**Rail-mounted straight-seam welding carriage with weaver**

**Who and why**
- Small fabrication shops and welding schools order it from our catalogue and fit their own TIG or MIG torch.
- Long straight seams done by hand wander. A carriage keeps speed, position and weave even.

**What it must do**
- Weld 1.2 m in one run, at up to 1,000 mm/min.
- Carry 2 kg of torch and hose.
- Weave up to 30 mm wide, at 60 full cycles a minute.
- Let the welder move the torch during the weld: 120 mm across the seam, 40 mm in height.
- Set the torch ±45° across the seam and ±15° along it.
- Work on flat and vertical steel plate, without drilling it.
- Come off the rail anywhere, without tools, and roll freely by hand when wanted.

**Must fit**
- Torch bodies of 12 to 24 mm.
- A separate 24 V DC supply; the carriage is rated at 36 W.
- The welder's two-wire trigger input.

**Limits**
- 20 kg complete with rail; nothing longer than 1.7 m.
- Spatter, grinding dust and TIG ignition pulses are normal. The torch must be insulated from the carriage.
- It stops by itself at both ends, stays put on a wall without power, and never restarts by itself after a power cut.

**Business**
- 300 a year.
- Factory cost: €1,200 at most.
- We are a small-batch machine shop. Tooling money for the whole product is €6,000.
- Two fitters build it, so pieces must go together without hand fitting.

**Design reasoning**

**What the brief loads onto the machine**

I allow 16.6 kg for carriage, rail and magnets. Two magnets weigh 3.4 kg and rail with rack about 3.4 kg, so 11.8 kg moves with the torch fitted: 116 N. On a wall this weight acts along or across the rail. Power is small, so every drive needs a current limit.

**Decisions**

1. **A rigid rail on two switchable magnets.** Each holds 1,200 N.
   - The worst case is a level rail on a wall, with the carriage at one end of its run. The nearer magnet then carries 116 × 1,091 / 836 = 151 N, plus about 33 N of rail and magnet. This needs a friction coefficient of 184 / 1,200 = 0.15.
   - Even if the carriage's weight sat 300 mm off the plate, its 35 N m would stay below that magnet's 1,200 N × 55 mm = 66 N m.
   - The rail is a hollow 6063 extrusion, 42 × 29.3 × 1,500 mm. Its die should fit the tooling money; milling even a solid rail to this outline would cost machine hours on every piece.

2. **Rack and pinion, not a friction wheel.** At a friction coefficient of 0.2, a driven wheel would need 116 / 0.2 = 580 N of pressure to climb, twice what the wheel springs give. The release lever would have to overcome that too.
   - The rack is module 1.5 and the pinion has 17 teeth. At 12.5 rpm, 17 × 4.712 mm × 12.5 = 1,001 mm/min.
   - The gearhead's 3 N m on a 12.75 mm pitch radius gives 235 N, against 116 N plus friction.
   - The motor has a holding brake for walls, and a bearing beside the teeth carries their force.

3. **Four grooved steel wheels on upright axles grip the rail's edges.** Two stay fixed. The other two sit on a carrier guided by two 10 mm rods.
   - Two springs of 143 N pull the carrier in. I estimate that the worst position of the rail needs 246 N of their 286 N; this is still to be tested.
   - Wheels fixed on both sides would cost less, but the carriage would then come off only at the rail's end, past a stop.

4. **One lever frees pinion and wheels, in that order.** Separate releases could be worked in the wrong order, with the teeth still in mesh.
   - The cam first tilts the motor's cradle by 4.8°. The pinion, 44 mm from the hinge, rises 3.7 mm; the teeth overlap by 3.0 mm.
   - At 90° the carriage rolls freely with its wheels shut.
   - Farther on, a roller in the cam's nose spreads the wheels by 10 mm. They overlap the rail by 3 mm a side, so 6 mm frees it.
   - The lever must be pulled out 3 mm before it turns, so a knock cannot drop the carriage off a wall.

5. **A spring holds the pinion in mesh.** It gives 122 N at 66.5 mm from the hinge, or 8.1 N m. A pull of 235 N on the teeth lifts with 235 × (44 × tan 20° + 7) mm = 5.4 N m. A screw reached from below sets the depth of mesh.

6. **The torch swings from a shaft instead of riding on a weaving slide.** A shaft in sealed bearings is easier to keep free of spatter than guides that move all day.
   - The price is arc length: with the work 145 mm below the shaft, the tip rises 0.8 mm at the edges of a 30 mm weave.
   - A 180 rpm motor and a 24:1 worm set give 45°/s. At an efficiency of 31%, 0.4 × 24 × 0.31 = 3 N m.
   - I rate it at 2.2 N m, so the 20 N of torch and hose may hang 110 mm off the axis.
   - The worm's lead angle of 4.8° holds the torch without a brake.

7. **Hand screws move the torch across and up.** Two more motors with drivers would strain both the cost and the 36 W. Both slides use one 60 × 25 mm extrusion, 8 mm chromed rods and M8 screws of 1.25 mm pitch, which lock themselves.

8. **Clamps set the angles.** The holder turns on the weave shaft and should slip at about 6 N m when the torch is knocked. Phenolic V-blocks insulate the torch.

**Power and wires**

- Travel motor 0.45 A, its brake 0.15 A and weave motor 0.7 A make 1.3 A, or 31 W. The 5 V circuits add 2.5 W.
- A run relay holds itself in. The stop button, either limit switch or a power cut drops it, and only the start button picks it up again.
- The supply socket has no earth wire, so with an isolated supply no welding current can stray through the lead.
- One 6 mm cable loops to the weaver. The limit switches' wires run in a groove under the chassis.

**How 300 a year are made**

- Extruded, then sawn and drilled: rail and both slide channels. These take the only two dies.
- Milled 6061: chassis, wheel block, carrier, cradle and arm pieces. Castings would save metal, but their tooling would use up the budget.
- Milled 7075: the holder's hub, for its highly stressed clamp.
- Turned steel: wheels, shafts, spring seats and spacers. Cam, roller and push pad are case-hardened 16MnCr5.
- Laser-cut and folded 1.5 mm steel, powder-coated: control box and motor cover.
- Bought: motors, worm set, magnets, bearings, most bushes, knobs, switches, sockets and angle sensor.
- One dowel of each pair sits in a hole and the other in a slot, so their spacing needs no fitting.
- Cam shaft, lever collar and lever are cross-drilled in jigs that hold each at its angle; the slide knobs' hubs are cross-tapped M4.

**Order of assembly**

1. Screw rail to magnets, then add rack and end stops.
2. Fit wheels to block and carrier; add cradle, pinion and motor.
3. Push the carrier's rods through the block. The seat screws draw up the springs.
4. Fit lever and cam to the chassis, screw it to the block, then add lift finger, side plate and handle.
5. Set on the box, pass the plugs up through its floor, slide on the motor cover and close the panel.
6. Build both slides and bolt on the arm, then the weaver and the torch holder.

For service, with the torch holder off and the head out of its swivel, motor mount and worm come out at the top first; then the weave shaft comes out at the rear in its sleeve, with wheel and bearings. Turning this eccentric sleeve takes up the worm's backlash. The panel lifts off with its wires connected.

**Check against the brief**

- Run of 1.2 m: met; 1,468 mm between the stops less 122 mm of carriage leaves 1,346 mm.
- 1,000 mm/min: 1,001 mm/min at rated load, which leaves nothing for the motor's speed tolerance or the voltage lost in its bridge; to be measured, with a faster gearhead if it falls short.
- 2 kg payload: met by the weave drive up to 110 mm off its axis; wheel grip on a wall is to be tested.
- Weave: 30 mm needs ±6.5° at the slide's lowest setting, and the shaft swings ±15°. Constant speed would give 104 cycles a minute; 60 with reversals is to be tested.
- Adjustment: met in height, with 50 mm; missed across. The slide travels 141 mm, but only the outer 71 mm or so are sure to clear the handle at every torch angle; the rest is to be tested. That is short of the 120 mm asked: the handle must move out of the torch's way, to a place still to be worked out.
- Angles: met with the cross slide about 70 mm out from its inner end, where head and holder swing clear of the handle; the holder then clamps at any angle across the seam, and ±20° along it. Farther in, the room is to be tested.
- Flat and vertical plate: missed on vertical plate, as the carriage stays off walls until its fall protection is worked out. Magnets sufficient by calculation on flat plate. On a wall their hold isn't shown: the friction coefficient of 0.15 they need is about all that dry steel can be counted on to give, so stronger ones have to be chosen; to be tested on painted and thin plate.
- Release and free rolling: met in geometry. I expect about 85 N at the lever's grip, which is heavy and calls for a longer lever, and only 8.8 mm of opening at the rear wheels under load.
- Torches of 12 to 24 mm: met; the V-blocks close down to 9.5 mm, and at 24 mm the jaw screw still has 8.3 mm of thread.
- 24 V, 36 W: 33.7 W with both motors at their current limits, before relays and converter losses. The supply line is laid out for 1.7 A, or 41 W, so peaks may pass 36 W; to be measured, and the motors' current limits lowered if they do.
- Trigger: met by a relay contact on a two-pin socket.
- 20 kg and 1.7 m: met, with 16.6 kg estimated and 1.5 m.
- End stops and no restart: met by limit switches and run relay. The switches trip only 0.5 mm before the block meets the stop, 30 ms at full speed, so it may still touch; the current limit keeps the drive's push to 235 N.
- Holding on a wall without power: missed. A brake is fitted; its hold against 116 N is to be tested. With 16% of wheel grip in hand and a lever that lifts the brake off the rack, a fall is too near: on walls the carriage must hang on a self-locking load arrester and the rail on a safety line, both anchored above the work through insulating links, so that no welding current can burn their ropes. The eyes for them on carriage and rail, and the ropes' way past torch and panel over the whole run, have to be worked out; until then the carriage stays off walls.
- Spatter and dust: to be tested; the ball bearings are sealed, and strips cover the slides' screws.
- Insulation: provided by the V-blocks; ignition pulses to be tested. Air holds about 3 kV/mm and these pulses can reach 10 kV, so they can jump 3.3 mm between smooth faces, and farther from edges and threads; if the test shows a flashover, the gaps below must grow.
  - Stud and jaw screw sit 21 mm from the torch's middle, which leaves a 24 mm torch 6 mm of air to the stud; at 16 mm it would have only 1 mm.
  - The V-blocks stand out 5 mm past the jaws' ends; flush, they would leave a 12 mm torch 3.4 mm from metal there. The shortest way left is 5.8 mm, from a 24 mm torch round a V-block's edge to the jaw.
  - The jaws are 52 mm wide for this, and the torch sits 43 mm from the pivot, so that the loose jaw clears the pivot block by 3 mm at 20° along the seam.
- €1,200, and €6,000 of tooling: not costed; both sums need suppliers' quotes before release. Hand slides, a shared extrusion and bought drives serve it.
- No hand fitting: met. Dowels locate the main pieces, and screws set mesh, end float and slide play. Cross-drilling the release lever, its collar and both slide knobs on their shafts at assembly would be hand fitting, so lever, collar and cam shaft come ready-drilled from jigs, and an M4 set screw on a milled flat holds each knob. The knob is screwed home, then turned back by less than a turn until its set screw faces the flat.

The main weak spot is the rail. With its feet 836 mm apart and a second moment of 44,000 mm⁴, it sags about 0.5 mm in the middle and 0.9 mm at the ends of travel, not counting the rack. TIG users may have to follow that with the height knob. This stays open: a stiffer rail, or a third magnet with the outer two farther apart, has to be worked out.

**Open points, not yet in the model that follows**

- Holding up its release: fall protection and magnets for walls, the handle's place, a longer release lever, the rail's sag and the costing.

design.py (build123d, millimetres) builds the pieces and their assembly, and ends with product, the parts list, where each made piece names the folder of its shop programs. Its other words: bodies: what moves as one, the first standing still; joins: how the copies of a body hold; joints: a tree, each at 0 in the pose drawn; stops: copies that meet at the end of a range; couples: gears, screws, belts and cables; followers: pushed along until they touch; springs: their two ends; cables: drawn only; order: each copy with the way it comes from, and how far; show: about six seconds of the product at work; stands: false if it is held, hung or bolted down; mounted: what a wall, door or bench holds; yearly: how many are made in a year; spec: the ratings, loads, sizes and flows of such a product; drives: what moves each axis; tools: tool points with their payload. Part 1 of 4:

FILE: design.py
"""Rail-guided straight-seam welding carriage with a pendulum weaver.

x runs across the rail toward the travel motor, y along the rail, z up from the work.
"""
from math import acos, atan, cos, degrees, hypot, pi, radians, sin, tan

from build123d import *


X, Y, Z = Vector(1, 0, 0), Vector(0, 1, 0), Vector(0, 0, 1)
LOW = (Align.CENTER, Align.CENTER, Align.MIN)
BOTH = (-1, 1)

# ---------------------------------------------------------------- shop standards
PITCH = {2: 0.4, 3: 0.5, 4: 0.7, 5: 0.8, 6: 1, 8: 1.25}  # ISO metric coarse
CLEAR = {3: 3.4, 4: 4.5, 5: 5.5, 6: 6.6}  # ISO 273 medium
CAP_HEAD = {2: 3.8, 3: 5.5, 4: 7, 5: 8.5, 6: 10}  # ISO 4762
HEX_KEY = {2: 1.5, 3: 2.5, 4: 3, 5: 4, 6: 5}
NUT_FLATS, THIN_NUT = {4: 7, 5: 8, 8: 13}, {4: 2, 5: 2.5, 8: 4}  # across the flats; heights to ISO 4035
BUTTON_HEAD = {4: 7.6, 6: 10.5}  # ISO 7380
SINK = 2.24  # ISO 10642 head diameter over thread diameter
BEARINGS = {626: (6, 19, 6, 10.2), 695: (5, 13, 4, 7.6), 6000: (10, 26, 8, 15.1), 6001: (12, 28, 8, 17.1), 6801: (12, 21, 5, 14.9), 6802: (15, 24, 5, 17.9)}  # all sealed: bore, outside, width, inner ring
E_CLIPS = {8: (16, 1), 10: (20, 1.2)}  # DIN 6799 by groove: outside, thickness
LEAD_IN, SMALL_EDGE = 0.4, 0.3  # chamfers on bores and shaft ends, and on small sleeves
RUNNING = 0.04  # taken off a shaft that turns or slides
PRESS = 0.02  # added to a shaft that is pressed in, or taken off the hole of a stop pin
BEARING_FIT = 0.01  # interference where a bearing's ring is pressed
END_PLAY = 0.1
CLIP_PLAY = 0.3  # end play at a clip
EXTRUDED_PLAY = 0.3  # room at a face that stays as extruded
CORNER, DEEP_CORNER, WIDE_CORNER = 3.2, 4.2, 6.5  # inside corners, for end mills of 6, 8 and 12 mm
PIN = 3  # cross pins and small dowels
DOWEL = 4
SLOT_PLAY = (1, 0.06)  # of each pair of dowels one sits in a slot, with this room along and across
STOP_PIN, HEAVY_PIN = (4, 12), (5, 16)  # hardened stop pins

# ---------------------------------------------------------------- rail
FOOT = (110, 46, 55)  # switchable magnet
FOOT_SPAN, MAGNET_KNOB_Z = 836, 30
FOOT_SCREWS = 16
RAIL_Z = FOOT[2]
RAIL_W, RAIL_H = 42, 29.3
RAIL_L = 1500
RAIL_BASE, RAIL_SHOULDER, RAIL_CROWN = 30, 34, 26  # widths at the underside, above the running edge and at the top
RAIL_EDGE_Z, RAIL_EDGE_H = 15, 12  # middle and height of the running edge
FLANK = 20  # slope of the running flanks
RAIL_FLOOR, RAIL_WALL, RAIL_WEB = 4, 3, 5  # walls round the hollow
MODULE = 1.5
RACK_W, RACK_H, RACK_L = 12, 10, 1460  # rack, module 1.5, 20 degrees
RACK_SEAT = 24  # floor of the rack's groove over the rail's underside
RACK_PITCH = pi * MODULE
RACK_GAPS = 309
RACK_SCREWS = [37 * RACK_PITCH * (k - 3.5) for k in range(8)]  # each in the middle of a tooth
RACK_LAND = 2.5  # metal under the screw heads
BACKLASH = 0.1
STOP, STOP_SEAT = (RAIL_CROWN, 16, 18), 8  # end stops, which also work the limit switches; metal under their screws' heads
STOP_Y = 742

# ---------------------------------------------------------------- wheels
WHEEL_D, WHEEL_H, WHEEL_ROOT = 30, 20, 23
WHEEL_FLANK, WHEEL_MOUTH, WHEEL_EDGE = 27, 50, 0.8  # the running flanks end at this diameter; beyond it the groove flares at this angle and leads the rail in
WHEEL_SEAT, WHEEL_WEB, SLEEVE_D = BEARINGS[626][1] - BEARING_FIT, 16, 10  # bearing seats, the bore between them, sleeves on the axle
WHEEL_X, WHEEL_Y, WHEEL_Z = 33, 66, RAIL_Z + RAIL_EDGE_Z
WHEEL_SPACER, AXLE_COLLAR = 6, 5  # lengths
WHEEL_STACK = WHEEL_SPACER / 2 + BEARINGS[626][2]  # from the wheel's middle to its bearings' outer faces
AXLE_D, AXLE_L = 6, 30
THROW, ECCENTRIC_D, ECCENTRIC_COLLAR = 0.5, 10, 15  # eccentric bushes of the right wheels
LUG_R, LUG_Z = 11, (84, 92)

# ---------------------------------------------------------------- chassis, handle
CHASSIS_X, CHASSIS_Y, CHASSIS_Z = (-76, 55), (-48, 48), (104, 139)
BAY_X, BAY_Y = -17, (-40, 26)  # opening for cam and cradle
BLOCK_X, BLOCK_Y, BLOCK_TAIL = (-48, -7), (-42, 42), 19  # the wheel block round its bushes, and half the width of its tail between the springs
BLOCK_SCREWS, BLOCK_SEAT = [(x, 13 * s) for x in (-66, -36) for s in BOTH], 25  # from above, and the metal under their heads
BLOCK_DOWELS = [(-51, 13 * s) for s in BOTH]
SADDLE_X, SADDLE_Y = (LUG_R - WHEEL_X, 21), (44, 61)  # two saddles bridge the rack: with the wheels open, the carriage stands level on the rail's crown
SADDLE_Z = (RAIL_Z + RAIL_H + 0.5, 95.5)
SADDLE_ARCH, ARCH_TOP = (BLOCK_X[1], 13.5), RAIL_Z + RACK_SEAT + RACK_H + 1  # room for the rack, wherever the open wheels let the rail lie
SWITCH_CASE, SWITCH_FOOT, SWITCH_HOLES = (19.8, 10.2, 6.4), 2.9, 9.5  # subminiature limit switch
SWITCH_HINGE, SWITCH_LEVER, SWITCH_SLOPE, SWITCH_SWING = (-8.6, 7.6), (16, 0.3, 3.6), 12.5, 10.5
SWITCH_TABS, SWITCH_TAB = (-8, 0.8, 8), (0.5, 6.4, 3.2)  # common, normally open, normally closed
SWITCH_AT = (3, SADDLE_Y[1] - 8.6)  # it trips 0.5 before the saddle meets the end stop, and is never pressed home
WIRE_WAY, WIRE_WAY_D, WIRE_GROOVE = (-26, 0), 14, (5, 4)  # the limit switches' wires run under the chassis and up into the box
SIDE_T, SIDE_Y, SIDE_Z = 10, (-54, 54), (78, CHASSIS_Z[1])
SIDE_SCREWS = [(22 * s, z) for s in BOTH for z in (114, 130)]
POST_W, POST_T, POST_H = 28, 8, 173
POST_X = CHASSIS_X[0] + POST_W / 2
POST_SCREWS = [(8 * s, 10) for s in BOTH]
GRIP_D, GRIP_Z = 18, 157
GRIP_L = CHASSIS_Y[1] - CHASSIS_Y[0]

# ---------------------------------------------------------------- release: carrier, cradle, cam
ROD_D, ROD_Y, ROD_Z = 10, 34, 94.5  # the carrier's two rods
ROD_HEAD, GUIDE_ROD_END, HINGE_ROD_END, ROD_EDGE = 12, 40.5, 55, 0.8  # the rear rod's head is the cradle's outer journal
BUSH_D, HEAD_BUSH_D, BUSH_L = 12, 14, 10  # wrapped bushes 10 x 12 x 10 and 12 x 14 x 10
WHEEL_SPRING = {"wire": 2.2, "outer": 16, "active_coils": 7, "free_length": 46, "fitted_length": 35}
MESH_SPRING = {"wire": 2, "outer": 13, "active_coils": 10, "free_length": 44, "fitted_length": 34}  # 122 N; it keeps the teeth in mesh up to a pull of 350 N
LATCH_SPRING = {"wire": 1, "outer": 13.5, "active_coils": 3, "free_length": 22, "fitted_length": 11}  # 19 N
SEAT_X = BLOCK_X[0] - WHEEL_SPRING["fitted_length"]
SEAT_D, SEAT_L, SEAT_FLANGE, SEAT_GRIP = 11.2, 8, 2, 4.5  # spring seats; their screws reach the rods with the springs still free, and draw them up
ROD_START = SEAT_X + SEAT_L
CARRIER_X, CARRIER_Y, CARRIER_Z = (WHEEL_X - LUG_R, 54), 50, (74, LUG_Z[0])
WING_X, WING_Y = 58, 46  # root of the plates that carry the right wheels
EYE_X, EYE_Y, EYE_TOP = (CARRIER_X[0], 38), (26, 45), 103  # the carrier's lugs on the rods
TOWER_X, TOWER_Y, TOWER_TOP = (28, EYE_X[1]), (-39.5, -27), 124  # backs the push pad
PAD_T, PAD_END = 4, 40
PAD_SCREW = (sum(TOWER_X) / 2, sum(TOWER_Y) / 2)
SPRING_POST = (48, -32.5)
CRADLE_X, CRADLE_Y, CRADLE_Z = (12, 56), (-25, 43), (86, 129.2)
CRADLE_BODY_Y, FORK_Y = 5, 21
EAR_X, EAR_Y, EAR_T = 41, -40, 4  # the cradle's seat for the mesh spring
LIMIT_SCREW, LIMIT_SCREW_L = (42, -18), 20  # sets the depth of mesh from below, where key and spanner reach it on the rail
FINGER_X, FINGER_Y, FINGER_T = (-2, 30), (-36.5, -1), 3
FINGER_SCREWS = [(21, -19), (21, -7)]
CAM_X, CAM_Z = 12, 123
CAM_R, CAM_FLAT, CAM_T, CAM_SQUARE, CAM_SQUARE_R = 11.5, 5.5, 8, 7, 0.6
SHAFT_SQUARE = CAM_SQUARE - 0.1  # the milled square enters the broached one; the cam's screw holds it against the shoulder
NOSE_R, NOSE_OUT, NOSE_SLOT, NOSE_SLOT_R = 5, 16, 4, 0.5  # the cam's forked nose
ROLLER_D, ROLLER_PIN = 12, 5
ROLLER_SEAT = ROLLER_PIN - 0.01  # a light press on the m6 dowel, as the cheeks are thin and hard
LATCH_PULL = 3  # the lever is pulled out this far before it turns
CAM_Y = BAY_Y[0] + LATCH_PULL
BOSS_D, BOSS_L, BOSS_FLANGE, BOSS_SPIGOT, BOSS_SCREWS = 28, 34, 5, 20, 19
LATCH_ROOM = (14.5, LATCH_SPRING["fitted_length"] - LATCH_PULL)  # the latch spring's pocket in the spigot
SWING_R, SWING_GROOVE = 10, 3  # radius and depth of the lever's stop groove
LATCH_NOTCH, LATCH_DEPTH, LATCH_PIN_OUT = 5.4, 6, 5.5  # its two notches, and how far the pin stands out
LEVER_SWING, FREE_WHEEL = 190, 90  # wheels open; pinion lifted with the wheels still shut. The lever latches shut and at FREE_WHEEL
LEVER_RISE, LEVER_L = 15, 92
COLLAR_D, COLLAR_L, COLLAR_NECK_D, COLLAR_NECK_L = 29, 14, 16, 14
COLLAR_Y = CHASSIS_Y[0] - BOSS_L
LEVER_Y = COLLAR_Y - COLLAR_L - COLLAR_NECK_L
LEVER_BORE, LEVER_PIN = 18, 9
OPENING = CAM_X + NOSE_OUT + ROLLER_D / 2 - (TOWER_X[0] - PAD_T)  # how far the cam spreads the wheels; 6 frees the rail
CRADLE_LIFT = 4.8  # degrees

# ---------------------------------------------------------------- travel drive
PINION_TEETH = 17
PINION_Y = -10
PITCH_LINE = RAIL_Z + RACK_SEAT + RACK_H - MODULE
PINION_Z = PITCH_LINE + MODULE * PINION_TEETH / 2
PINION_END, PINION_SCREWS = 54, (38, 48)
RAIL_Y = PINION_Y + 29 * RACK_PITCH  # the rail's middle
MOTOR_SQUARE, MOTOR_D, MOTOR_L, GEARHEAD_L = 60, 52, 125, 43  # 60 mm gear motor
MOTOR_OFFSET, MOTOR_BOSS, MOTOR_SHAFT, MOTOR_SHAFT_L, MOTOR_PCD = 10, 24, 8, 32, 70
MOTOR_Y = PINION_Y + MOTOR_OFFSET
MOTOR_HOLES = [(a * MOTOR_PCD / 2 * cos(pi / 4), b * MOTOR_PCD / 2 * sin(pi / 4)) for a in BOTH for b in BOTH]
MOTOR_LEAD = (28, 0, 96)  # where its lead leaves
PLATE_T = 8
MOTOR_X = CRADLE_X[1] + PLATE_T
PLATE_SCREWS = [(-17, 119), (-1.5, 121), (17, 94.5)]
PLATE_DOWELS = [(-20.5, 111.5), (7, 94.5)]

# ---------------------------------------------------------------- control box, motor cover
SHEET, BEND_R = 1.5, 1.5
BOX = (180, 120, 84)
BOX_AT = Vector(48, -10, CHASSIS_Z[1])  # middle of its underside
BOX_LIP, SEAM = 13, 0.2
BOX_SCREWS = [(x, y) for x in (-9, 39) for y in (-44, 36)]
COVER_X, COVER_W, COVER_H = (66.5, 204), 73, 72
COVER_SCREWS = [(x, y) for x in (108, 121) for y in (-24, -3)]  # beside the main board
GROMMET_AT, GROMMET_D = (123, 14), 16  # behind the gearhead at its farthest; the motor's plug passes the bare hole, and the grommet rides on the lead
GROMMET_WALL, COVER_NOTCH = 2, 21  # the cover slides on afterwards, with a notch round the grommet
CLINCH_HOLE = 4.2
COATED_PLAY = 0.4  # on the holes of sockets, for the powder coat
HEAD_SOCKET = (14, 61)  # places on the side walls, along the rail and up from the box's underside
POWER_SOCKET = (46, 41)
TRIGGER_SOCKET, FUSE_AT, ROCKER_AT = (21, 36), (-25, 26), (-45, 40)
ROCKER_HOLE = 15
GX = {12: (9.5, 15, 2, 6.5, 3.5, 9.6, 14), 16: (11.5, 19, 2.5, 7.5, 4.5, 13.2, 18)}  # GX sockets: front, flange, its thickness, back, cups, bore, nut
PLUG_L = 34  # GX12 plug

# ---------------------------------------------------------------- panel and its board, from the panel's middle; main board, from the origin
PANEL_T = 2
PANEL_SCREWS = [(a * (BOX[0] / 2 - 6.5), b * (BOX[1] / 2 - 7)) for a in BOTH for b in BOTH]
SWITCHES = [(-67 + 22.5 * k, 30) for k in range(4)]  # stop, start, direction, weld or dry run
BUTTON_D, BUTTON_TRAVEL, TOGGLE_D, POT_D = 16, 2.5, 12, 7
POTS = [(31.5 * k, -22) for k in range(-2, 3)] + [(63, 34)]  # weave width, weave speed, centre, both dwells; travel speed
READOUTS = [(31.5 * k, -42) for k in (-2, -1, 1, 2)]
SPEED_READOUT = (63, 14.5)
DIGIT = (7.5, 10)
LAMPS = [(28, 25 - 5.5 * k) for k in range(5)]
MODE_KEY, KEY_D = (32, 38), 8
BOARD_T, BOARD_CORNER, POT_H = 1.6, 1, 10
PANEL_BOARD = [(-74, -52), (76, -52), (76, 46), (16, 46), (16, 10), (-74, 10)]
POT_PINS, POT_LUGS = [(2.5 * k, -7.5) for k in (-1, 0, 1)], [(4.8 * s, 0) for s in BOTH]
POT_HOLE, POT_LUG_HOLE = 1.1, 2.1
PANEL_HEADER = (0, -42)
MAIN_BOARD, MAIN_BOARD_AT, STANDOFF_H = (128, 80), (39, -12), 10
MAIN_BOARD_HOLES = [(a * (MAIN_BOARD[0] / 2 - 4), b * (MAIN_BOARD[1] / 2 - 4)) for a in BOTH for b in BOTH]
SCREW_WAYS, SCREW_WAY_D = [(x - MAIN_BOARD_AT[0], y - MAIN_BOARD_AT[1]) for x, y in BOX_SCREWS if y < 0], 8  # the front box screws pass through the board
XH = 2.5  # pitch of the JST XH plugs
HEADERS = {"Power": (2, 57, -27, 90), "Trigger": (3, 58, -10, 90), "Travel": (8, 57, 16, 90), "Weaver": (6, -57, 8, 90), "Limit": (4, -57, -12, 90),
           "Switch": (10, -22, 33, 0), "Ribbon": (12, -22, -33, 0)}  # ways, place, turn

# ---------------------------------------------------------------- slides: u across, w out from the back, s along
SLIDE_W, SLIDE_H, SLIDE_BACK, SLIDE_FLANGE = 60, 25, 4, 8
FLUTES, FLUTE = (6.5, 11.5), (1.5, 0.8)  # lines along the flanges
CROSS_L, HEIGHT_L, END_T = 234, 94, 8
SLIDE_ROD, SLIDE_ROD_U, SLIDE_ROD_W, ROD_RECESS = 8, 19, 17, 4
END_SCREWS = [(26 * s, w) for s in BOTH for w in (5.5, 19.5)]
END_DOWELS, DOWEL_SEAT = [(26 * s, 12.5) for s in BOTH], 5  # dowels locate every plate of the arm; they go this deep into each side
SCREW_D, SCREW_W, JOURNAL_D = 8, 13.5, 6  # M8 lead screw
KNOB_BUSH, END_BUSH = (12, 8, 16, 2), (10, 6)  # sintered bushes: outside, length, flange
THRUST_WASHER = (8.2, 16, 2)  # two jammed nuts on it set the end play
THRUST_D, THRUST_L = 13, 7
KNOB_D, KNOB_H, KNOB_HUB, KNOB_OUT, KNOB_BORE, KNOB_SCREW = 48, 30, 21, 27, 15, 7
KNOB_FLAT = 3  # the knob's set screw bears on a flat, this far from the lead screw's axis
SLIDER_L, SLIDER_W, SLIDER_BACK, SLIDER_FACE = 44, 40, 4.5, 33
SLIDER_SCREWS = [(16.2 * a, 15 * b) for a in BOTH for b in BOTH]
SLIDER_DOWELS, SLIDER_DOWEL_SEATS = [(16.2 * s, 7.5) for s in BOTH], (6, 4.5)  # their seats' depth in the slider, and in what is screwed to it
SLIDER_BUSH, GLUE_GAP = 10, 0.04  # open bronze bushes on the rods
NUT_D, NUT_L, NUT_EDGE, NUT_PRESS = 14, 20, 0.6, 0.06
STRIP_W, STRIP_T, STRIP_SCREWS = 24, 2, 8.5  # cover strips, stiff enough to be deburred in the vibratory bowl
ROD_SCREWS = [56 + 36.5 * k for k in range(5)]  # gib screws: they back the rods and take up the slider's play
HEIGHT_ROD_SCREWS = [HEIGHT_L / 2 + 15 * s for s in BOTH]  # in the rear flange
GIB_M, GIB_L, GIB_POINT, GIB_SEAT = 4, 8, 1, 3.6  # their thread, length and point, and the cone in the rod
CROSS_AT, CROSS_SET, CROSS_IN = Vector(-88, 100, 200), 81, 10  # the channel's end, the slider's place on it, travel left toward the box
CROSS_STOP, CROSS_STOP_SCREWS = (16, 28, 4), 7
CROSS_STOP_AT = CROSS_SET - SLIDER_L / 2 - CROSS_IN - CROSS_STOP[1] / 2
ADAPTER_T, ADAPTER_H, ADAPTER_SCREWS = 8, 64, 18
HEIGHT_AT, HEIGHT_SET = Vector(CROSS_AT.X - END_T - ADAPTER_T, CROSS_AT.Y - SLIDE_H / 2, 148), 34
SUPPORT_X, SUPPORT_W, SUPPORT_T, SUPPORT_FOOT = CROSS_AT.X + CROSS_SET, 58, 8, 33
SUPPORT_Y = CROSS_AT.Y - SLIDER_FACE
SUPPORT_SCREWS = [(SUPPORT_X + 17 * s, z) for s in BOTH for z in (113, 130)]
SUPPORT_DOWELS = [(SUPPORT_X + 22 * s, 121.5) for s in BOTH]

# ---------------------------------------------------------------- swivel and weaver, from the tilt axis
TILT_AT, TILT_SET, TILT_SWING = Vector(-147, -10, HEIGHT_AT.Z + HEIGHT_SET), -5, 30
SWIVEL_X, SWIVEL_Y, SWIVEL_H = (-21, HEIGHT_AT.X - SLIDER_FACE - TILT_AT.X), (55, 120), 44
SWIVEL_MID = HEIGHT_AT.Y - TILT_AT.Y
SWIVEL_PIN, SWIVEL_PINCH, SLIT = 14, -11.5, 2
SWIVEL_HEAD, KNURL_PRESS = (18, 3), 0.06  # the pin's knurled seat is pressed into the bracket up to its head
SWIVEL_JAW = 20  # two cuts from below free the clamp's jaw from the screwed ends
TILT_STOP_R, TILT_GROOVE = 12, 6.5
BRACKET_T, BRACKET_FLANGE, BRACKET_Z, BRACKET_REACH, BRACKET_SCREWS = 6, 10, (-12, 17), -12, 9
CASE_X, CASE_Y, CASE_Z = (-26, 28), (-22, 22), (-62, -12)
CAN_X, CAN_SQUARE, CASE_SCREWS = -5, 42, 16.5
MOUNT_Z = (CASE_Z[1], 13)
CAN_D, CAN_WALL, CAN_L, LID_T = 38, 1, 110, 2
CAN_SPIGOT, SPIGOT_L, CAN_SCREW_AT = CAN_D - 2 * CAN_WALL - 0.3, 7, 120  # the tube sits on spigots of mount and lid, each with a screw at the rear
CAN_TOP = MOUNT_Z[1] + CAN_L + LID_T
CASE_HOLES = [(CAN_X + CASE_SCREWS * a, CASE_SCREWS * b) for a in BOTH for b in BOTH]
LEAD_WAY, LEAD_WAY_W = (CAN_X + 8, 13), 4  # groove for the sensor's lead
WEAVE_MOTOR_D, WEAVE_MOTOR_L, WEAVE_OFFSET, WEAVE_BOSS, WEAVE_SHAFT, WEAVE_SCREWS = 32, 72, 7, 12, 5, 13  # 32 mm gear motor
WORM_MODULE, WORM_D, WORM_L, WORM_BORE, WORM_HUB = 1, 12, 16, 6, (11, 7)  # bought worm set, 24:1 at 18 mm centres
WORM_TEETH, WORM_FACE, WEAVE_HUB_D, WORM_BACKLASH = 24, 10, 15, 0.03
GAP_SWEEP = 18  # the hobbed gaps as arcs of this radius
WORM_LEAD, WORM_ANGLE, WORM_WHEEL_D = pi * WORM_MODULE, degrees(atan(WORM_MODULE / WORM_D)), WORM_MODULE * WORM_TEETH
WORM_X, WORM_Z = CAN_X - WEAVE_OFFSET, -37
WORM_ROOM = 17  # the bore round the worm
WORM_SEATS, WORM_TOP, WORM_SCREW = (-14, 22), 51, 46  # shoulders of both bearings, top and set screw, from the mesh
THRUST_DISC = 2  # a screw under it takes the worm's end float out
WEAVE_X = WORM_X + (WORM_D + WORM_WHEEL_D) / 2
WEAVE_D, WEAVE_SEATS, WEAVE_REAR = 10, (-11, 11), 27  # output shaft, the inner faces of its bearings and its rear end
WEAVE_KEY, WEAVE_KEY_AT = (3, 10, 1.8, 1.4), -3  # DIN 6885 key: width, length, depths in shaft and hub
WEAVE_SWING = 15
SLEEVE_OUT, SLEEVE_HEAD, SLEEVE_THROW = 34, (44, 8), 1  # the shaft runs in an eccentric sleeve; turning it 12 degrees closes the mesh by 0.2
SLEEVE_GROOVE, SLEEVE_WINDOW = (33, 8), (16, 7)  # groove for its lock screw; width of the worm's window, and its floor from the axis
CAP_D, CAP_T, CAP_PCD = 41, 3, 35  # rear cover
CAP_AT = CASE_Y[1] + SLEEVE_HEAD[1]
CAP_HOLES = [(CAP_PCD / 2 * cos(pi / 4 + k * pi / 2), CAP_PCD / 2 * sin(pi / 4 + k * pi / 2)) for k in range(4)]  # the sensor shares every second one
SENSOR, SENSOR_EAR = (22, 10), (7, 2)  # absolute angle sensor

# ---------------------------------------------------------------- torch holder, from the weave axis; x runs along the torch
WORK_SET, LEAD_SWING = -25, 20
HUB_R, HUB_Y, HUB_EAR, HUB_JAWS, HUB_PINCH = 13, (-39, -22.5), -26, (-8.5, 8), -19
HUB_SCREWS = (-8, 8)
HUB_RELIEF = -10  # from here the front of the hub's ear slopes back by LEAD_SWING, so that the clamp's bar swings past it at every offset
WEAVE_END = HUB_Y[0] - 2.5
ARM_T, ARM_Y, ARM_Z, ARM_LEG = 5, (-39, -23), (-38, 15), (-62, -22)
ARM_SCREWS = [(y, -29) for y in (-55.5, -46.5)]
ARM_SHIFT = 24  # the arm's slot lets the torch be set on the weave axis, or beside it
PIVOT_X, PIVOT_Y, PIVOT_Z = (-10, HUB_R), (-62, -42), (-36, -14)
PIVOT_AT, LEAD_STOP_R, LEAD_GROOVE = (3.5, -52), 9.5, 3
LEAD_SEAT = 9.5  # depth of the stop pin in the pivot block
BAR_END, BAR_W, BAR_T, BAR_SLOT = -58, 14, 5, (-51, -13)
JAW_X, JAW_W, JAW_T, JAW_TOP = (-7, 19), 52, 10, -2  # two jaws, which part far enough for torch bodies of 12 to 24 mm
TORCH_Y, JAW_SCREWS = -95, 21  # a screw behind the torch sets the size; stud and star nut in front of it clamp, with 6 of air to a 24 mm torch
LINER_W, LINER_T, LINER_SEAT, LINER_OUT = 22, 8, 4, 5  # insulating V-blocks, their depth in the jaws, and how far they stand out past the jaws' ends
VEE_W, VEE_ANGLE, STUD_L, JAW_SCREW_L = 19, 120, 60, 45
VEE_DEPTH = VEE_W / 2 / tan(radians(VEE_ANGLE / 2))
JAW_JOINT = PIVOT_Z[1] + LINER_SEAT - LINER_T  # where the liners meet when the clamp is empty
TORCH_D = 18  # a usual TIG body
TORCH_Z = JAW_JOINT + VEE_DEPTH - TORCH_D / 2 / sin(radians(VEE_ANGLE / 2))


# ================================================================ features
def at(point, up, x=None):
    """The place at a point whose z runs along up."""
    return Location(Plane(point, x_dir=x, z_dir=up))


def on_x(level):
    """Sketch plane of y and z; it extrudes toward +x."""
    return Plane.YZ.offset(level)


def on_y(level):
    """Sketch plane of x and z; it extrudes toward -y."""
    return Plane.XZ.offset(-level)


def on_z(level):
    return Plane.XY.offset(level)


def length(limits):
    return limits[1] - limits[0]


def about(middle, size):
    return middle - size / 2, middle + size / 2


def polar(radius, angle):
    return radius * cos(radians(angle)), radius * sin(radians(angle))


def mirrored(half):
    """An outline from its right half, bottom to top."""
    return half + [(-u, v) for u, v in reversed(half)]


def patch(us, vs, radius=0, mode=Mode.ADD):
    """A rectangle between limits, in the open sketch."""
    us, vs = sorted(us), sorted(vs)
    with Locations((sum(us) / 2, sum(vs) / 2)):
        if radius:
            RectangleRounded(length(us), length(vs), radius, mode=mode)
        else:
            Rectangle(length(us), length(vs), mode=mode)


def brick(xs, ys, zs, mode=Mode.ADD):
    """A box between limits, in the open part."""
    xs, ys, zs = sorted(xs), sorted(ys), sorted(zs)
    with Locations((sum(xs) / 2, sum(ys) / 2, sum(zs) / 2)):
        Box(length(xs), length(ys), length(zs), mode=mode)


def rod(d, zs, x=0, y=0, mode=Mode.ADD):
    """An upright cylinder between two heights."""
    with Locations((x, y, min(zs))):
        Cylinder(d / 2, abs(length(zs)), align=LOW, mode=mode)


def round_corners(sketch, points, radius):
    fillet([sketch.vertices().sort_by_distance((*p, 0))[0] for p in points], radius)


def turned(profile, mode=Mode.ADD):
    """Revolves (radius, height) corners about z."""
    with BuildSketch(Plane.XZ) as section:
        Polygon(*profile, align=None)
    return revolve(section.sketch, Axis.Z, mode=mode)


def steps(start, lands, edge=LEAD_IN):
    """The corners of a stepped shaft from its (diameter, end) lands, with both ends chamfered."""
    corners, z = [], start
    for d, end in lands:
        corners += [(d / 2, z), (d / 2, end)]
        z = end
    first, last = corners[0][0], corners[-1][0]
    return [(0, start), (first - edge, start), (first, start + edge), *corners[1:-1], (last, z - edge), (last - edge, z), (0, z)]


def hole(points, way, d, depth, fit="drilled", sink=0, counterbore=None, pointed=False):
    """Holes that start at the points and run along way.

    fit: drilled, flat (flat-bottomed), reamed, bored, tapped (blind, on a deeper core hole) or tapped through.
    Reamed and bored holes get a lead-in; one of no depth is that lead-in alone. A pointed hole ends in the drill's cone.
    """
    if fit in ("reamed", "bored"):
        sink = d + 2 * LEAD_IN
    corners = [(0, 0)]
    if counterbore:
        corners += [(counterbore[0] / 2, 0), (counterbore[0] / 2, counterbore[1]), (d / 2, counterbore[1])]
    elif sink:
        corners += [(sink / 2, 0), (d / 2, (sink - d) / 2)]
    else:
        corners += [(d / 2, 0)]
    if depth:
        corners += [(d / 2, depth)]
    if fit == "tapped":
        corners += [((d - PITCH[d]) / 2, depth), ((d - PITCH[d]) / 2, depth + 2 * PITCH[d])]
    cutter = turned(corners + [(0, corners[-1][1] + pointed * d / 2 / tan(radians(59)))], Mode.PRIVATE)
    with Locations(*[at(p, way) for p in points]):
        add(cutter, mode=Mode.SUBTRACT)


def dowel_slot(point, toward, way, d, depth):
    """A slot for a dowel, with a lead-in; it starts at the point, runs along way and points toward the other dowel."""
    with BuildSketch(Plane(point, x_dir=Vector(toward) - Vector(point), z_dir=way)) as slot:
        SlotOverall(*[d + play for play in SLOT_PLAY])
    extrude(slot.sketch, amount=depth, mode=Mode.SUBTRACT)
    chamfer(edges(Select.LAST).group_by(Axis(point, way))[0], LEAD_IN)


def dowel_seats(points, way, d, depth):
    """For two dowels that are pressed into the mating piece: a slot takes up the scatter of their distance, and a reamed hole locates."""
    slotted, located = points
    dowel_slot(slotted, located, way, d, depth)
    hole([located], way, d, depth, "reamed")


def stop_groove(plane, centre, radius, angles, pin, depth):
    """A curved groove whose ends meet a pin at the two angles."""
    play = degrees(END_PLAY / radius)
    with BuildSketch(plane) as groove:
        with BuildLine():
            path = CenterArc(centre, radius, angles[0] + play, length(angles) - 2 * play)
        SlotArc(path, pin + 2 * END_PLAY)
    extrude(groove.sketch, amount=depth, dir=-plane.z_dir, mode=Mode.SUBTRACT)


def tooth_half(module, teeth, backlash, radius):
    """Half the angle that an involute tooth of 20 degrees takes up at a radius."""
    pitch_r, angle = module * teeth / 2, radians(20)
    roll = acos(min(1, pitch_r * cos(angle) / radius))
    return degrees(pi / 2 / teeth - backlash / 2 / pitch_r + tan(angle) - angle - tan(roll) + roll)


def gear_face(module, teeth, backlash, root_fillet):
    """A spur wheel with a tooth on +x."""
    pitch_r = module * teeth / 2
    base_r, tip_r, root_r = pitch_r * cos(radians(20)), pitch_r + module, pitch_r - 1.25 * module

    def flank(radius, tooth, side):
        return polar(radius, 360 * tooth / teeth + side * tooth_half(module, teeth, backlash, radius))

    with BuildSketch() as face:
        with BuildLine():
            for k in range(teeth):
                for side in BOTH:
                    Line(flank(root_r, k, side), flank(base_r, k, side))
                    ThreePointArc(*[flank(r, k, side) for r in (base_r, (pitch_r + tip_r + base_r) / 3, tip_r)])
                ThreePointArc(flank(tip_r, k, -1), polar(tip_r, 360 * k / teeth), flank(tip_r, k, 1))
                ThreePointArc(flank(root_r, k, 1), polar(root_r, 360 * (k + 0.5) / teeth), flank(root_r, k + 1, -1))
        make_face()
        fillet([v for v in face.vertices() if hypot(v.X, v.Y) < root_r + 0.01], root_fillet)
    return face.face()


def hexagon(flats, zs, mode=Mode.ADD):
    with BuildSketch(on_z(zs[0])) as face:
        RegularPolygon(flats / 2, 6, major_radius=False)
    extrude(face.sketch, amount=length(zs), mode=mode)


# ================================================================ rail
def rail_section():
    """Outline and hollow of the extrusion."""
    slope = tan(radians(FLANK))
    low, high = about(RAIL_EDGE_Z, RAIL_EDGE_H)
    groove = (RACK_W + EXTRUDED_PLAY) / 2
    outline = [(RAIL_BASE / 2, 0), (RAIL_BASE / 2, low - slope * (RAIL_W - RAIL_BASE) / 2), (RAIL_W / 2, low), (RAIL_W / 2, high),
               (RAIL_SHOULDER / 2, high + slope * (RAIL_W - RAIL_SHOULDER) / 2), (RAIL_CROWN / 2, RAIL_H), (groove, RAIL_H), (groove, RACK_SEAT)]
    hollow = [(RAIL_BASE / 2 - RAIL_WALL, RAIL_FLOOR), (RAIL_BASE / 2 - RAIL_WALL, low),
              (RAIL_W / 2 - RAIL_WALL, low + slope * (RAIL_W - RAIL_BASE) / 2), (RAIL_W / 2 - RAIL_WALL, RACK_SEAT - RAIL_WEB)]
    return mirrored(outline), mirrored(hollow)


FOOT_HOLES = [a * FOOT_SPAN / 2 + b * FOOT_SCREWS / 2 for a in BOTH for b in BOTH]


def make_rail():
    outline, hollow = rail_section()
    with BuildPart() as rail:
        with BuildSketch(Plane.XZ):
            Polygon(*outline, align=None)
            Polygon(*hollow, align=None, mode=Mode.SUBTRACT)
        extrude(amount=RAIL_L / 2, both=True)
        hole([(0, y, RACK_SEAT) for y in FOOT_HOLES], -Z, 11, RAIL_WEB)  # way for the foot screws, under the rack
        hole([(0, y, RAIL_FLOOR) for y in FOOT_HOLES], -Z, CLEAR[6], RAIL_FLOOR)
        hole([(0, y, RACK_SEAT) for y in RACK_SCREWS], -Z, 4, RAIL_WEB, "tapped through")
        hole([(0, s * STOP_Y, RACK_SEAT) for s in BOTH], -Z, 5, RAIL_WEB, "tapped through")
    return rail.part


def make_rack():
    slope = tan(radians(20))
    half = RACK_PITCH / 4 + BACKLASH / 2
    top, root = half + MODULE * slope, half - 1.25 * MODULE * slope
    teeth = []
    for k in range(RACK_GAPS):
        y = (k - RACK_GAPS // 2) * RACK_PITCH
        teeth += [(y - top, RACK_H), (y - root, RACK_H - 2.25 * MODULE), (y + root, RACK_H - 2.25 * MODULE), (y + top, RACK_H)]
    with BuildPart() as rack:
        with BuildSketch(Plane.YZ):
            Polygon((RACK_L / 2, 0), (-RACK_L / 2, 0), (-RACK_L / 2, RACK_H), *teeth, (RACK_L / 2, RACK_H), align=None)
        extrude(amount=RACK_W / 2, both=True)
        hole([(0, y, RACK_H) for y in RACK_SCREWS], -Z, CLEAR[4], RACK_H, counterbore=(7.5, RACK_H - RACK_LAND))
    return rack.part


def make_end_stop():
    with BuildPart() as stop:
        with BuildSketch():
            RectangleRounded(*STOP[:2], 1)
        extrude(amount=STOP[2])
        brick(about(0, RACK_W - END_PLAY), about(0, STOP[1]), (-4, 0))  # tongue in the rack's groove
        hole([(0, 0, STOP[2])], -Z, CLEAR[5], STOP[2] + 4, counterbore=(10, STOP[2] - STOP_SEAT))
    return stop.part


def make_magnet():
    with BuildPart() as magnet:
        Box(*FOOT, align=LOW)
        chamfer(magnet.edges().filter_by(Axis.Z) + magnet.edges().group_by(Axis.Z)[-1], 1)
        brick(about(0, FOOT[0]), about(0, 12), (0, 3), Mode.SUBTRACT)  # between the two poles
        hole([(0, s * FOOT_SCREWS / 2, FOOT[2]) for s in BOTH], -Z, 6, 10, "tapped")
        hole([(-FOOT[0] / 2, 0, MAGNET_KNOB_Z)], X, 12, 4)
        hole([(4 - FOOT[0] / 2, 0, MAGNET_KNOB_Z)], X, 16 + 2 * END_PLAY, 4)  # holds the end of the magnet's rotor
    return magnet.part


def make_magnet_knob():
    with BuildPart() as knob:
        turned(steps(-8 + END_PLAY, [(16, -4 - END_PLAY), (12 - RUNNING, 0.2), (26, 4)]))
        with BuildSketch(on_z(4)):
            SlotOverall(26, 7)
        extrude(amount=10)
        fillet(knob.edges().group_by(Axis.Z)[-1], 1.5)
    return knob.part


# ================================================================ wheels
def wheel_groove(radius):
    """Half the width of the wheel's groove at a radius."""
    flank = min(radius, WHEEL_FLANK / 2)
    return RAIL_EDGE_H / 2 + RUNNING / 2 + (flank - WHEEL_X + RAIL_W / 2) * tan(radians(FLANK)) + (radius - flank) * tan(radians(WHEEL_MOUTH))


def make_wheel():
    rim, root, seat, face = WHEEL_D / 2, WHEEL_ROOT / 2, WHEEL_SEAT / 2, WHEEL_H / 2
    half = [*[(r, wheel_groove(r)) for r in (root, WHEEL_FLANK / 2, rim)], (rim, face - WHEEL_EDGE), (rim - WHEEL_EDGE, face),
            (seat + LEAD_IN, face), (seat, face - LEAD_IN), (seat, WHEEL_SPACER / 2), (WHEEL_WEB / 2, WHEEL_SPACER / 2)]
    with BuildPart() as wheel:
        turned(half + [(r, -z) for r, z in reversed(half)])
    return wheel.part


def make_sleeve(height):
    """Wheel spacer and axle collar: they bear on the inner rings only."""
    with BuildPart() as sleeve:
        turned(steps(0, [(SLEEVE_D, height)], SMALL_EDGE))
        hole([(0, 0, height)], -Z, AXLE_D + END_PLAY, height)
    return sleeve.part


def make_eccentric_bush():
    with BuildPart() as bush:
        turned(steps(-AXLE_COLLAR, [(9, 1.5 - AXLE_COLLAR), (ECCENTRIC_COLLAR, 0), (ECCENTRIC_D - RUNNING, length(LUG_Z) - 0.5)], SMALL_EDGE))
        for s in BOTH:
            brick((6.5 * s, 8 * s), (-8, 8), (-AXLE_COLLAR, 0), Mode.SUBTRACT)  # flats for a 13 mm spanner
        hole([(0, -THROW, -AXLE_COLLAR)], Z, AXLE_D, AXLE_COLLAR + length(LUG_Z) - 0.5, "reamed")
    return bush.part


# ================================================================ chassis
def make_chassis():
    low, top = CHASSIS_Z
    front, rear = CHASSIS_Y
    with BuildPart() as chassis:
        with BuildSketch(on_z(low)):
            patch(CHASSIS_X, CHASSIS_Y)
            patch((BAY_X, CHASSIS_X[1] + 2 * WIDE_CORNER), BAY_Y, WIDE_CORNER, Mode.SUBTRACT)
        extrude(amount=top - low)
        brick(about(WIRE_WAY[0], WIRE_GROOVE[0]), CHASSIS_Y, (low, low + WIRE_GROOVE[1]), Mode.SUBTRACT)
        hole([(*p, top) for p in BOX_SCREWS], -Z, 4, 10, "tapped")
        hole([(*p, top) for p in BLOCK_SCREWS], -Z, CLEAR[5], top - low, counterbore=(10, top - low - BLOCK_SEAT))
        hole([(*WIRE_WAY, top)], -Z, WIRE_WAY_D, top - low, sink=WIRE_WAY_D + 2 * LEAD_IN)
        dowel_seats([(*p, low) for p in BLOCK_DOWELS], Z, DOWEL, 7)
        hole([(CHASSIS_X[0], *p) for p in SIDE_SCREWS], X, 5, 13, "tapped")
        for s in BOTH:
            hole([(POST_X + x, s * rear, low + z) for x, z in POST_SCREWS], -s * Y, 5, 14, "tapped")
        hole([(x, rear, z) for x, z in SUPPORT_SCREWS], -Y, 6, 13, "tapped")
        hole([(x, rear, z) for x, z in SUPPORT_DOWELS], -Y, DOWEL, 6, "reamed")
        hole([(CAM_X, front, CAM_Z)], Y, BOSS_SPIGOT, BAY_Y[0] - front, "reamed")
        hole([(CAM_X + s * BOSS_SCREWS, front, CAM_Z) for s in BOTH], Y, 5, BAY_Y[0] - front, "tapped through")
    return chassis.part


LIMIT_SWITCHES = [Pos(SWITCH_AT[0], s * SWITCH_AT[1], SADDLE_Z[1]) * Rot(0, 0, 90 - 90 * s) for s in BOTH]
SWITCH_SCREWS = [(SWITCH_AT[0] + a * SWITCH_HOLES / 2, b * SWITCH_AT[1]) for b in BOTH for a in BOTH]


def make_wheel_block():
    low, top = LUG_Z[0], CHASSIS_Z[0]
    (left, nose), lug = BLOCK_X, -WHEEL_X - LUG_R
    with BuildPart() as block:
        with BuildSketch(on_z(low)) as body:
            patch(BLOCK_X, BLOCK_Y)
            patch((CHASSIS_X[0], left), about(0, 2 * BLOCK_TAIL))
            round_corners(body, [(left, s * BLOCK_TAIL) for s in BOTH], WIDE_CORNER)
        extrude(amount=top - low)
        with BuildSketch(on_z(low)) as plan:  # lugs and saddles
            patch(BLOCK_X, BLOCK_Y)
            patch((SADDLE_X[0], nose), about(0, 2 * SADDLE_Y[1]))
            with Locations((-WHEEL_X, 0)):
                SlotCenterToCenter(2 * WHEEL_Y, 2 * LUG_R, rotation=90)
            for s in BOTH:
                patch(SADDLE_X, (s * SADDLE_Y[0], s * SADDLE_Y[1]))
            round_corners(plan, [p for s in BOTH for p in ((lug, s * BLOCK_Y[1]), (nose, s * SADDLE_Y[0]), (SADDLE_X[0], s * SADDLE_Y[1]))], CORNER)
        extrude(amount=SADDLE_Z[1] - low)
        with BuildSketch(on_z(LUG_Z[1])):  # the lugs lie lower
            for s in BOTH:
                patch((left - CORNER, SADDLE_X[0]), (s * BLOCK_Y[1], s * (WHEEL_Y + 2 * LUG_R)), CORNER)
        extrude(amount=top - LUG_Z[1], mode=Mode.SUBTRACT)
        across = about(0, 2 * (WHEEL_Y + LUG_R))
        brick(SADDLE_X, across, (low, SADDLE_Z[0]), Mode.SUBTRACT)
        brick(SADDLE_ARCH, across, (low, ARCH_TOP), Mode.SUBTRACT)
        hole([(*p, top) for p in BLOCK_SCREWS], -Z, 5, 12, "tapped")
        hole([(*p, top) for p in BLOCK_DOWELS], -Z, DOWEL, 6, "reamed")
        hole([(*p, SADDLE_Z[1]) for p in SWITCH_SCREWS], -Z, 2, SADDLE_Z[1] - ARCH_TOP, "tapped through")
        hole([(-WHEEL_X, s * WHEEL_Y, low) for s in BOTH], Z, AXLE_D, length(LUG_Z), "reamed")
        hole([(left, s * ROD_Y, ROD_Z) for s in BOTH], X, BUSH_D, length(BLOCK_X), "reamed")
        hole([(nose, s * ROD_Y, ROD_Z) for s in BOTH], -X, BUSH_D, 0, "reamed")
    return block.part


def make_side_plate():
    outside = CHASSIS_X[0] - SIDE_T
    with BuildPart() as plate:
        with BuildSketch(on_x(outside)):
            patch(SIDE_Y, SIDE_Z, 2)
        extrude(amount=SIDE_T)
        hole([(outside, *p) for p in SIDE_SCREWS], X, CLEAR[5], SIDE_T, counterbore=(10, 5.5))
        hole([(outside, s * ROD_Y, ROD_Z) for s in BOTH], X, WHEEL_SPRING["outer"] + 2, SIDE_T)  # room for the springs' ends
    return plate.part


def make_handle_post():
    with BuildPart() as post:
        with BuildSketch() as face:
            patch(about(0, POST_W), (0, POST_H))
            fillet(face.vertices().group_by(Axis.Y)[-1], 3)
        extrude(amount=POST_T)
        hole([(*p, POST_T) for p in POST_SCREWS], -Z, CLEAR[5], POST_T)
        hole([(0, GRIP_Z, POST_T)], -Z, CLEAR[6], POST_T, sink=6 * SINK)
    return post.part


def make_grip():
    with BuildPart() as grip:
        turned(steps(0, [(GRIP_D, GRIP_L)]))
        hole([(0, 0, 0)], Z, 6, 14, "tapped")
        hole([(0, 0, GRIP_L)], -Z, 6, 14, "tapped")
    return grip.part


# ================================================================ release
def make_carrier():
    low, floor = CARRIER_Z
    out, back = WING_X - WHEEL_X, WING_Y - WHEEL_Y
    touch = polar(LUG_R, degrees(atan(back / out) + acos(LUG_R / hypot(out, back))))
    ends = (CARRIER_X[0], WHEEL_Y), (WHEEL_X + touch[0], WHEEL_Y + touch[1])
    with BuildPart() as carrier:
        brick(CARRIER_X, (-CARRIER_Y, CARRIER_Y), CARRIER_Z)
        with BuildSketch(on_z(floor)) as wing:
            with BuildLine():
                Polyline(ends[0], (CARRIER_X[0], EYE_Y[0]), (EYE_X[1], EYE_Y[0]), (EYE_X[1], WING_Y), (WING_X, WING_Y), ends[1])
                ThreePointArc(ends[1], (WHEEL_X, WHEEL_Y + LUG_R), ends[0])
            make_face()
            round_corners(wing, [(EYE_X[1], WING_Y)], DEEP_CORNER)
            mirror(about=Plane.XZ)
        extrude(amount=length(LUG_Z), dir=Z)
        for s in BOTH:
            brick(EYE_X, (s * EYE_Y[0], s * EYE_Y[1]), (floor, EYE_TOP))
        brick(TOWER_X, TOWER_Y, (EYE_TOP, TOWER_TOP))
        hole([(WHEEL_X, s * (WHEEL_Y + THROW), floor) for s in BOTH], Z, ECCENTRIC_D, length(LUG_Z), "reamed")
        hole([(*SPRING_POST, floor)], -Z, 6, floor - low, "tapped through")
        hole([(*PAD_SCREW, TOWER_TOP)], -Z, 4, 10, "tapped")
        hole([(*LIMIT_SCREW, low)], Z, 5, floor - low, "tapped through")
        hole([(EYE_X[1], s * ROD_Y, ROD_Z) for s in BOTH], -X, ROD_D, length(EYE_X), "reamed")
    return carrier.part


def carrier_rod_lands(end):
    """Running length, press seat and head."""
    return [(ROD_D - RUNNING, EYE_X[0] + 0.5), (ROD_D + PRESS, EYE_X[1]), (ROD_HEAD - RUNNING, end)]


def make_carrier_rod(end):
    with BuildPart() as shaft:
        turned(steps(ROD_START, carrier_rod_lands(end), ROD_EDGE))
        hole([(0, 0, ROD_START)], Z, 5, 22, "tapped")
    return shaft.part


def make_spring_seat():
    with BuildPart() as seat:
        turned(steps(-SEAT_FLANGE, [(WHEEL_SPRING["outer"], 0), (SEAT_D, SEAT_L)]))
        hole([(0, 0, -SEAT_FLANGE)], Z, 9, SEAT_FLANGE + SEAT_L - SEAT_GRIP, "flat")
        hole([(0, 0, SEAT_L)], -Z, CLEAR[5], SEAT_GRIP)
    return seat.part


def make_push_pad():
    face = TOWER_X[0] - PAD_T
    with BuildPart() as pad:
        brick((face, PAD_END), TOWER_Y, (TOWER_TOP, TOWER_TOP + PAD_T))
        brick((face, TOWER_X[0]), TOWER_Y, (EYE_TOP + 1, TOWER_TOP))
        hole([(*PAD_SCREW, TOWER_TOP + PAD_T)], -Z, CLEAR[4], PAD_T, sink=4 * SINK)
        hole([(TOWER_X[0], TOWER_Y[0], TOWER_TOP)], Y, 2, length(TOWER_Y))  # relief in the corner
    return pad.part


def make_cradle():
    (left, right), (low, top) = CRADLE_X, CRADLE_Z
    seat = BEARINGS[6802]
    with BuildPart() as cradle:
        with BuildSketch(on_z(low)) as plan:
            patch(CRADLE_X, CRADLE_Y)
            patch((EAR_X, right), (EAR_Y, CRADLE_Y[0]))
            round_corners(plan, [(EAR_X, CRADLE_Y[0])], CORNER)
        extrude(amount=EAR_T)
        brick(CRADLE_X, CRADLE_Y, (low, EYE_TOP))
        brick(CRADLE_X, (CRADLE_Y[0], CRADLE_BODY_Y), CRADLE_Z)
        with BuildSketch(on_z(low)):
            patch((EYE_X[0] - END_PLAY, EYE_X[1] + END_PLAY), (FORK_Y, CRADLE_Y[1] + 10), DEEP_CORNER)  # fork round the carrier's rear lug
        extrude(amount=top - low, mode=Mode.SUBTRACT)
        hole([(*SPRING_POST, low + EAR_T)], -Z, 9.5, EAR_T)
        hole([(*p, top) for p in FINGER_SCREWS], -Z, 4, 10, "tapped")
        hole([(x, PINION_Y, top) for x in PINION_SCREWS], -Z, CLEAR[4], top - PINION_Z - 8)  # way to the set screws
        hole([(left, PINION_Y, PINION_Z)], X, 20, right - left)
        hole([(left, PINION_Y, PINION_Z)], X, seat[1] - BEARING_FIT, seat[2], "bored")
        hole([(left, ROD_Y, ROD_Z)], X, BUSH_D, EYE_X[0] - left, "reamed")
        hole([(right, ROD_Y, ROD_Z)], -X, HEAD_BUSH_D, right - EYE_X[1], "reamed")
        hole([(right, *p) for p in PLATE_SCREWS], -X, 4, 10, "tapped")
        hole([(right, *p) for p in PLATE_DOWELS], -X, PIN, 6, "reamed")
    return cradle.part


def make_lift_finger():
    with BuildPart() as finger:
        with BuildSketch():
            patch(FINGER_X, FINGER_Y, 3)
        extrude(amount=FINGER_T)
        hole([(*p, FINGER_T) for p in FINGER_SCREWS], -Z, CLEAR[4], FINGER_T, sink=4 * SINK)
    return finger.part


CAM_SLOT_FLOOR = ROLLER_D / 2 + 0.5 - NOSE_OUT

def make_cam():
    """Its flat rolls under the lift finger first; then the roller in its nose drives the push pad and passes centre."""
    spread = degrees(acos((CAM_R - NOSE_R) / NOSE_OUT))
    nose = Vector(-NOSE_OUT, 0)
    with BuildPart() as cam:
        with BuildSketch() as face:
            with BuildLine():
                base = [Vector(polar(CAM_R, 180 + a)) for a in (spread, 180, -spread)]
                tip = [nose + Vector(polar(NOSE_R, 180 + a)) for a in (-spread, 0, spread)]
                ThreePointArc(*base)
                Line(base[2], tip[0])
                ThreePointArc(*tip)
                Line(tip[2], base[0])
            make_face()
            patch(about(0, 4 * CAM_R), (CAM_FLAT, 2 * CAM_R), mode=Mode.SUBTRACT)
            round_corners(face, [(CAM_R, CAM_FLAT)], 2)
        extrude(amount=CAM_T)
        with BuildSketch(Plane.XZ):
            patch((-2 * NOSE_OUT, CAM_SLOT_FLOOR), about(CAM_T / 2, NOSE_SLOT), NOSE_SLOT_R)
        extrude(amount=CAM_R, both=True, mode=Mode.SUBTRACT)
        with BuildSketch():
            RectangleRounded(CAM_SQUARE, CAM_SQUARE, CAM_SQUARE_R)
        extrude(amount=CAM_T, mode=Mode.SUBTRACT)
        hole([(nose.X, 0, CAM_T)], -Z, ROLLER_SEAT, CAM_T, "reamed")
    return cam.part


def make_cam_roller():
    wide = NOSE_SLOT - 2 * END_PLAY
    with BuildPart() as roller:
        turned(steps(-wide / 2, [(ROLLER_D, wide / 2)], SMALL_EDGE))
        hole([(0, 0, wide / 2)], -Z, ROLLER_PIN + END_PLAY, wide)
    return roller.part


def make_cam_boss():
    spigot = BAY_Y[0] - CHASSIS_Y[0]
    shut = degrees((LATCH_NOTCH - HEAVY_PIN[0]) / 2 / SWING_R)  # the first notch's wall is the lever's stop
    with BuildPart() as boss:
        with BuildSketch():
            SlotCenterToCenter(2 * BOSS_SCREWS, 12)
            Circle(BOSS_D / 2)
            make_hull()
        extrude(amount=BOSS_FLANGE)
        rod(BOSS_D, (0, BOSS_L))
        rod(BOSS_SPIGOT - RUNNING, (-spigot, 0))
        stop_groove(on_z(BOSS_L), (0, 0), SWING_R, (5 * shut, LEVER_SWING), HEAVY_PIN[0], SWING_GROOVE)
        hole([(*polar(SWING_R, a), BOSS_L) for a in (shut, FREE_WHEEL)], -Z, LATCH_NOTCH, LATCH_DEPTH, "flat")
        hole([(s * BOSS_SCREWS, 0, BOSS_FLANGE) for s in BOTH], -Z, CLEAR[5], BOSS_FLANGE)
        hole([(0, 0, -spigot)], Z, *LATCH_ROOM, "flat")
        hole([(0, 0, BOSS_L)], -Z, BUSH_D, BOSS_L + spigot - LATCH_ROOM[1], "reamed")
    return boss.part


CAM_SHAFT_PINS = (CAM_Y + CAM_T - LEVER_Y - COLLAR_NECK_L / 2, CAM_Y + CAM_T - LEVER_Y + LEVER_PIN)  # collar and lever; they and the shaft come ready-drilled from jigs


def make_cam_shaft():
    with BuildPart() as shaft:
        turned(steps(0, [(ROD_D - RUNNING, CAM_Y + CAM_T - LEVER_Y + LEVER_BORE)]))
        with BuildSketch():
            Circle(ROD_D)
            RectangleRounded(SHAFT_SQUARE, SHAFT_SQUARE, CAM_SQUARE_R, mode=Mode.SUBTRACT)
        extrude(amount=CAM_T, mode=Mode.SUBTRACT)
        hole([(0, 0, 0)], Z, 4, 12, "tapped")
        hole([(ROD_D / 2, 0, CAM_SHAFT_PINS[0])], -X, PIN, ROD_D)
        hole([(*polar(ROD_D / 2, LEVER_RISE + 90), CAM_SHAFT_PINS[1])], polar(-1, LEVER_RISE + 90), PIN, ROD_D)
    return shaft.part


def make_lever_collar():
    top = COLLAR_L + COLLAR_NECK_L
    with BuildPart() as collar:
        turned(steps(0, [(COLLAR_D, COLLAR_L), (COLLAR_NECK_D, top)]))
        hole([(0, 0, 0)], Z, ROD_D, top, "reamed")
        hole([(SWING_R, 0, 0)], Z, HEAVY_PIN[0] - PRESS, HEAVY_PIN[1] - LATCH_PIN_OUT, "reamed")
        hole([(COLLAR_NECK_D / 2, 0, top - COLLAR_NECK_L / 2)], -X, PIN, COLLAR_NECK_D)
    return collar.part


LEVER_HUB = (24, 20, 36)  # diameters and length
LEVER_ARM = [(0, 26, 16, 16), (23, 32, 14, 13), (46, 38, 12, 11), (68, 43, 12, 10), (76, 44.5, 15, 13), (85, 46, 15, 13), (LEVER_L, 47, 8, 7)]  # reach, offset, width, thickness


def make_lever():
    with BuildPart() as lever:
        for x, z, wide, thick in LEVER_ARM:
            with BuildSketch(Plane((x, 0, z), x_dir=Y, z_dir=X)):
                Ellipse(wide / 2, thick / 2)
        loft(ruled=True)
        Cone(LEVER_HUB[0] / 2, LEVER_HUB[1] / 2, LEVER_HUB[2], align=LOW)
        fillet(lever.edges().filter_by(GeomType.CIRCLE).group_by(Axis.Z)[-1], 2)
        rod(ROD_D, (0, LEVER_BORE), mode=Mode.SUBTRACT)
        rod(10, (LEVER_HUB[2] - 3, LEVER_HUB[2]), mode=Mode.SUBTRACT)
        hole([(0, LEVER_HUB[0] / 2, LEVER_PIN)], -Y, PIN, LEVER_HUB[0])
    return lever.part


def make_lever_cap():
    with BuildPart() as cap:
        turned(steps(LEVER_HUB[2] - 3, [(10, LEVER_HUB[2] + 0.5)]))
        hexagon(4, (LEVER_HUB[2] - 1.5, LEVER_HUB[2] + 0.5), Mode.SUBTRACT)
    return cap.part


def make_spring(spring):
    with BuildPart() as coil:
        rod(spring["outer"], (0, spring["fitted_length"]))
        rod(spring["outer"] - 2 * spring["wire"], (0, spring["fitted_length"]), mode=Mode.SUBTRACT)
    return coil.part


# ================================================================ travel drive
def pinion_lands():
    bore, _, wide, ring = BEARINGS[6802]
    return [(ring - 0.4, CRADLE_X[0]), (bore + BEARING_FIT, CRADLE_X[0] + wide + 1), (bore - 0.2, PINION_END)]


def make_pinion():
    with BuildPart() as pinion:
        turned(steps(0, pinion_lands()))
        extrude(gear_face(MODULE, PINION_TEETH, BACKLASH, root_fillet=0.38 * MODULE), amount=RACK_W / 2, both=True)
        hole([(0, 0, PINION_END)], -Z, MOTOR_SHAFT, PINION_END - MOTOR_X + MOTOR_SHAFT_L + 2, "reamed")
        hole([(-BEARINGS[6802][0] / 2, 0, z) for z in PINION_SCREWS], X, 4, BEARINGS[6802][0] / 2 - 3, "tapped through")
    return pinion.part


def make_motor_plate():
    with BuildPart() as plate:
        with BuildSketch(on_x(CRADLE_X[1])):
            patch(about(MOTOR_Y, MOTOR_SQUARE), about(PINION_Z, MOTOR_SQUARE), 4)
        extrude(amount=PLATE_T)
        hole([(MOTOR_X, PINION_Y, PINION_Z)], -X, MOTOR_BOSS, PLATE_T, "bored")
        hole([(MOTOR_X, MOTOR_Y + y, PINION_Z + z) for y, z in MOTOR_HOLES], -X, 4, PLATE_T, "tapped through")
        hole([(MOTOR_X, *p) for p in PLATE_SCREWS], -X, CLEAR[4], PLATE_T, sink=4 * SINK)
        dowel_seats([(MOTOR_X, *p) for p in reversed(PLATE_DOWELS)], -X, PIN, PLATE_T)
    return plate.part


def make_travel_motor():
    """Gearhead, motor, brake and encoder; the gearhead's face lies on z = 0."""
    with BuildPart() as motor:
        with BuildSketch():
            RectangleRounded(MOTOR_SQUARE, MOTOR_SQUARE, 4)
        extrude(amount=GEARHEAD_L)
        turned(steps(GEARHEAD_L - 1, [(MOTOR_D, MOTOR_L - 31), (MOTOR_D - 2, MOTOR_L - 30), (MOTOR_D, MOTOR_L - 12), (MOTOR_D - 8, MOTOR_L)], 1))
        rod(9, (MOTOR_LEAD[2], MOTOR_LEAD[2] + 14), *MOTOR_LEAD[:2])  # gland of the lead
        rod(MOTOR_BOSS - RUNNING, (-3, 0), -MOTOR_OFFSET)
        hole([(-MOTOR_OFFSET, 0, -3)], Z, MOTOR_SHAFT + RUNNING, 18)
        hole([(*p, 0) for p in MOTOR_HOLES], Z, CLEAR[4], GEARHEAD_L)
    return motor.part


def make_motor_shaft(d, out, inside, flat, flat_l):
    """A gear motor's output shaft; its flat faces +y."""
    with BuildPart() as shaft:
        turned(steps(-out, [(d, inside)]))
        brick(about(0, d), (flat - d / 2, d), (-out, flat_l - out), Mode.SUBTRACT)
    return shaft.part
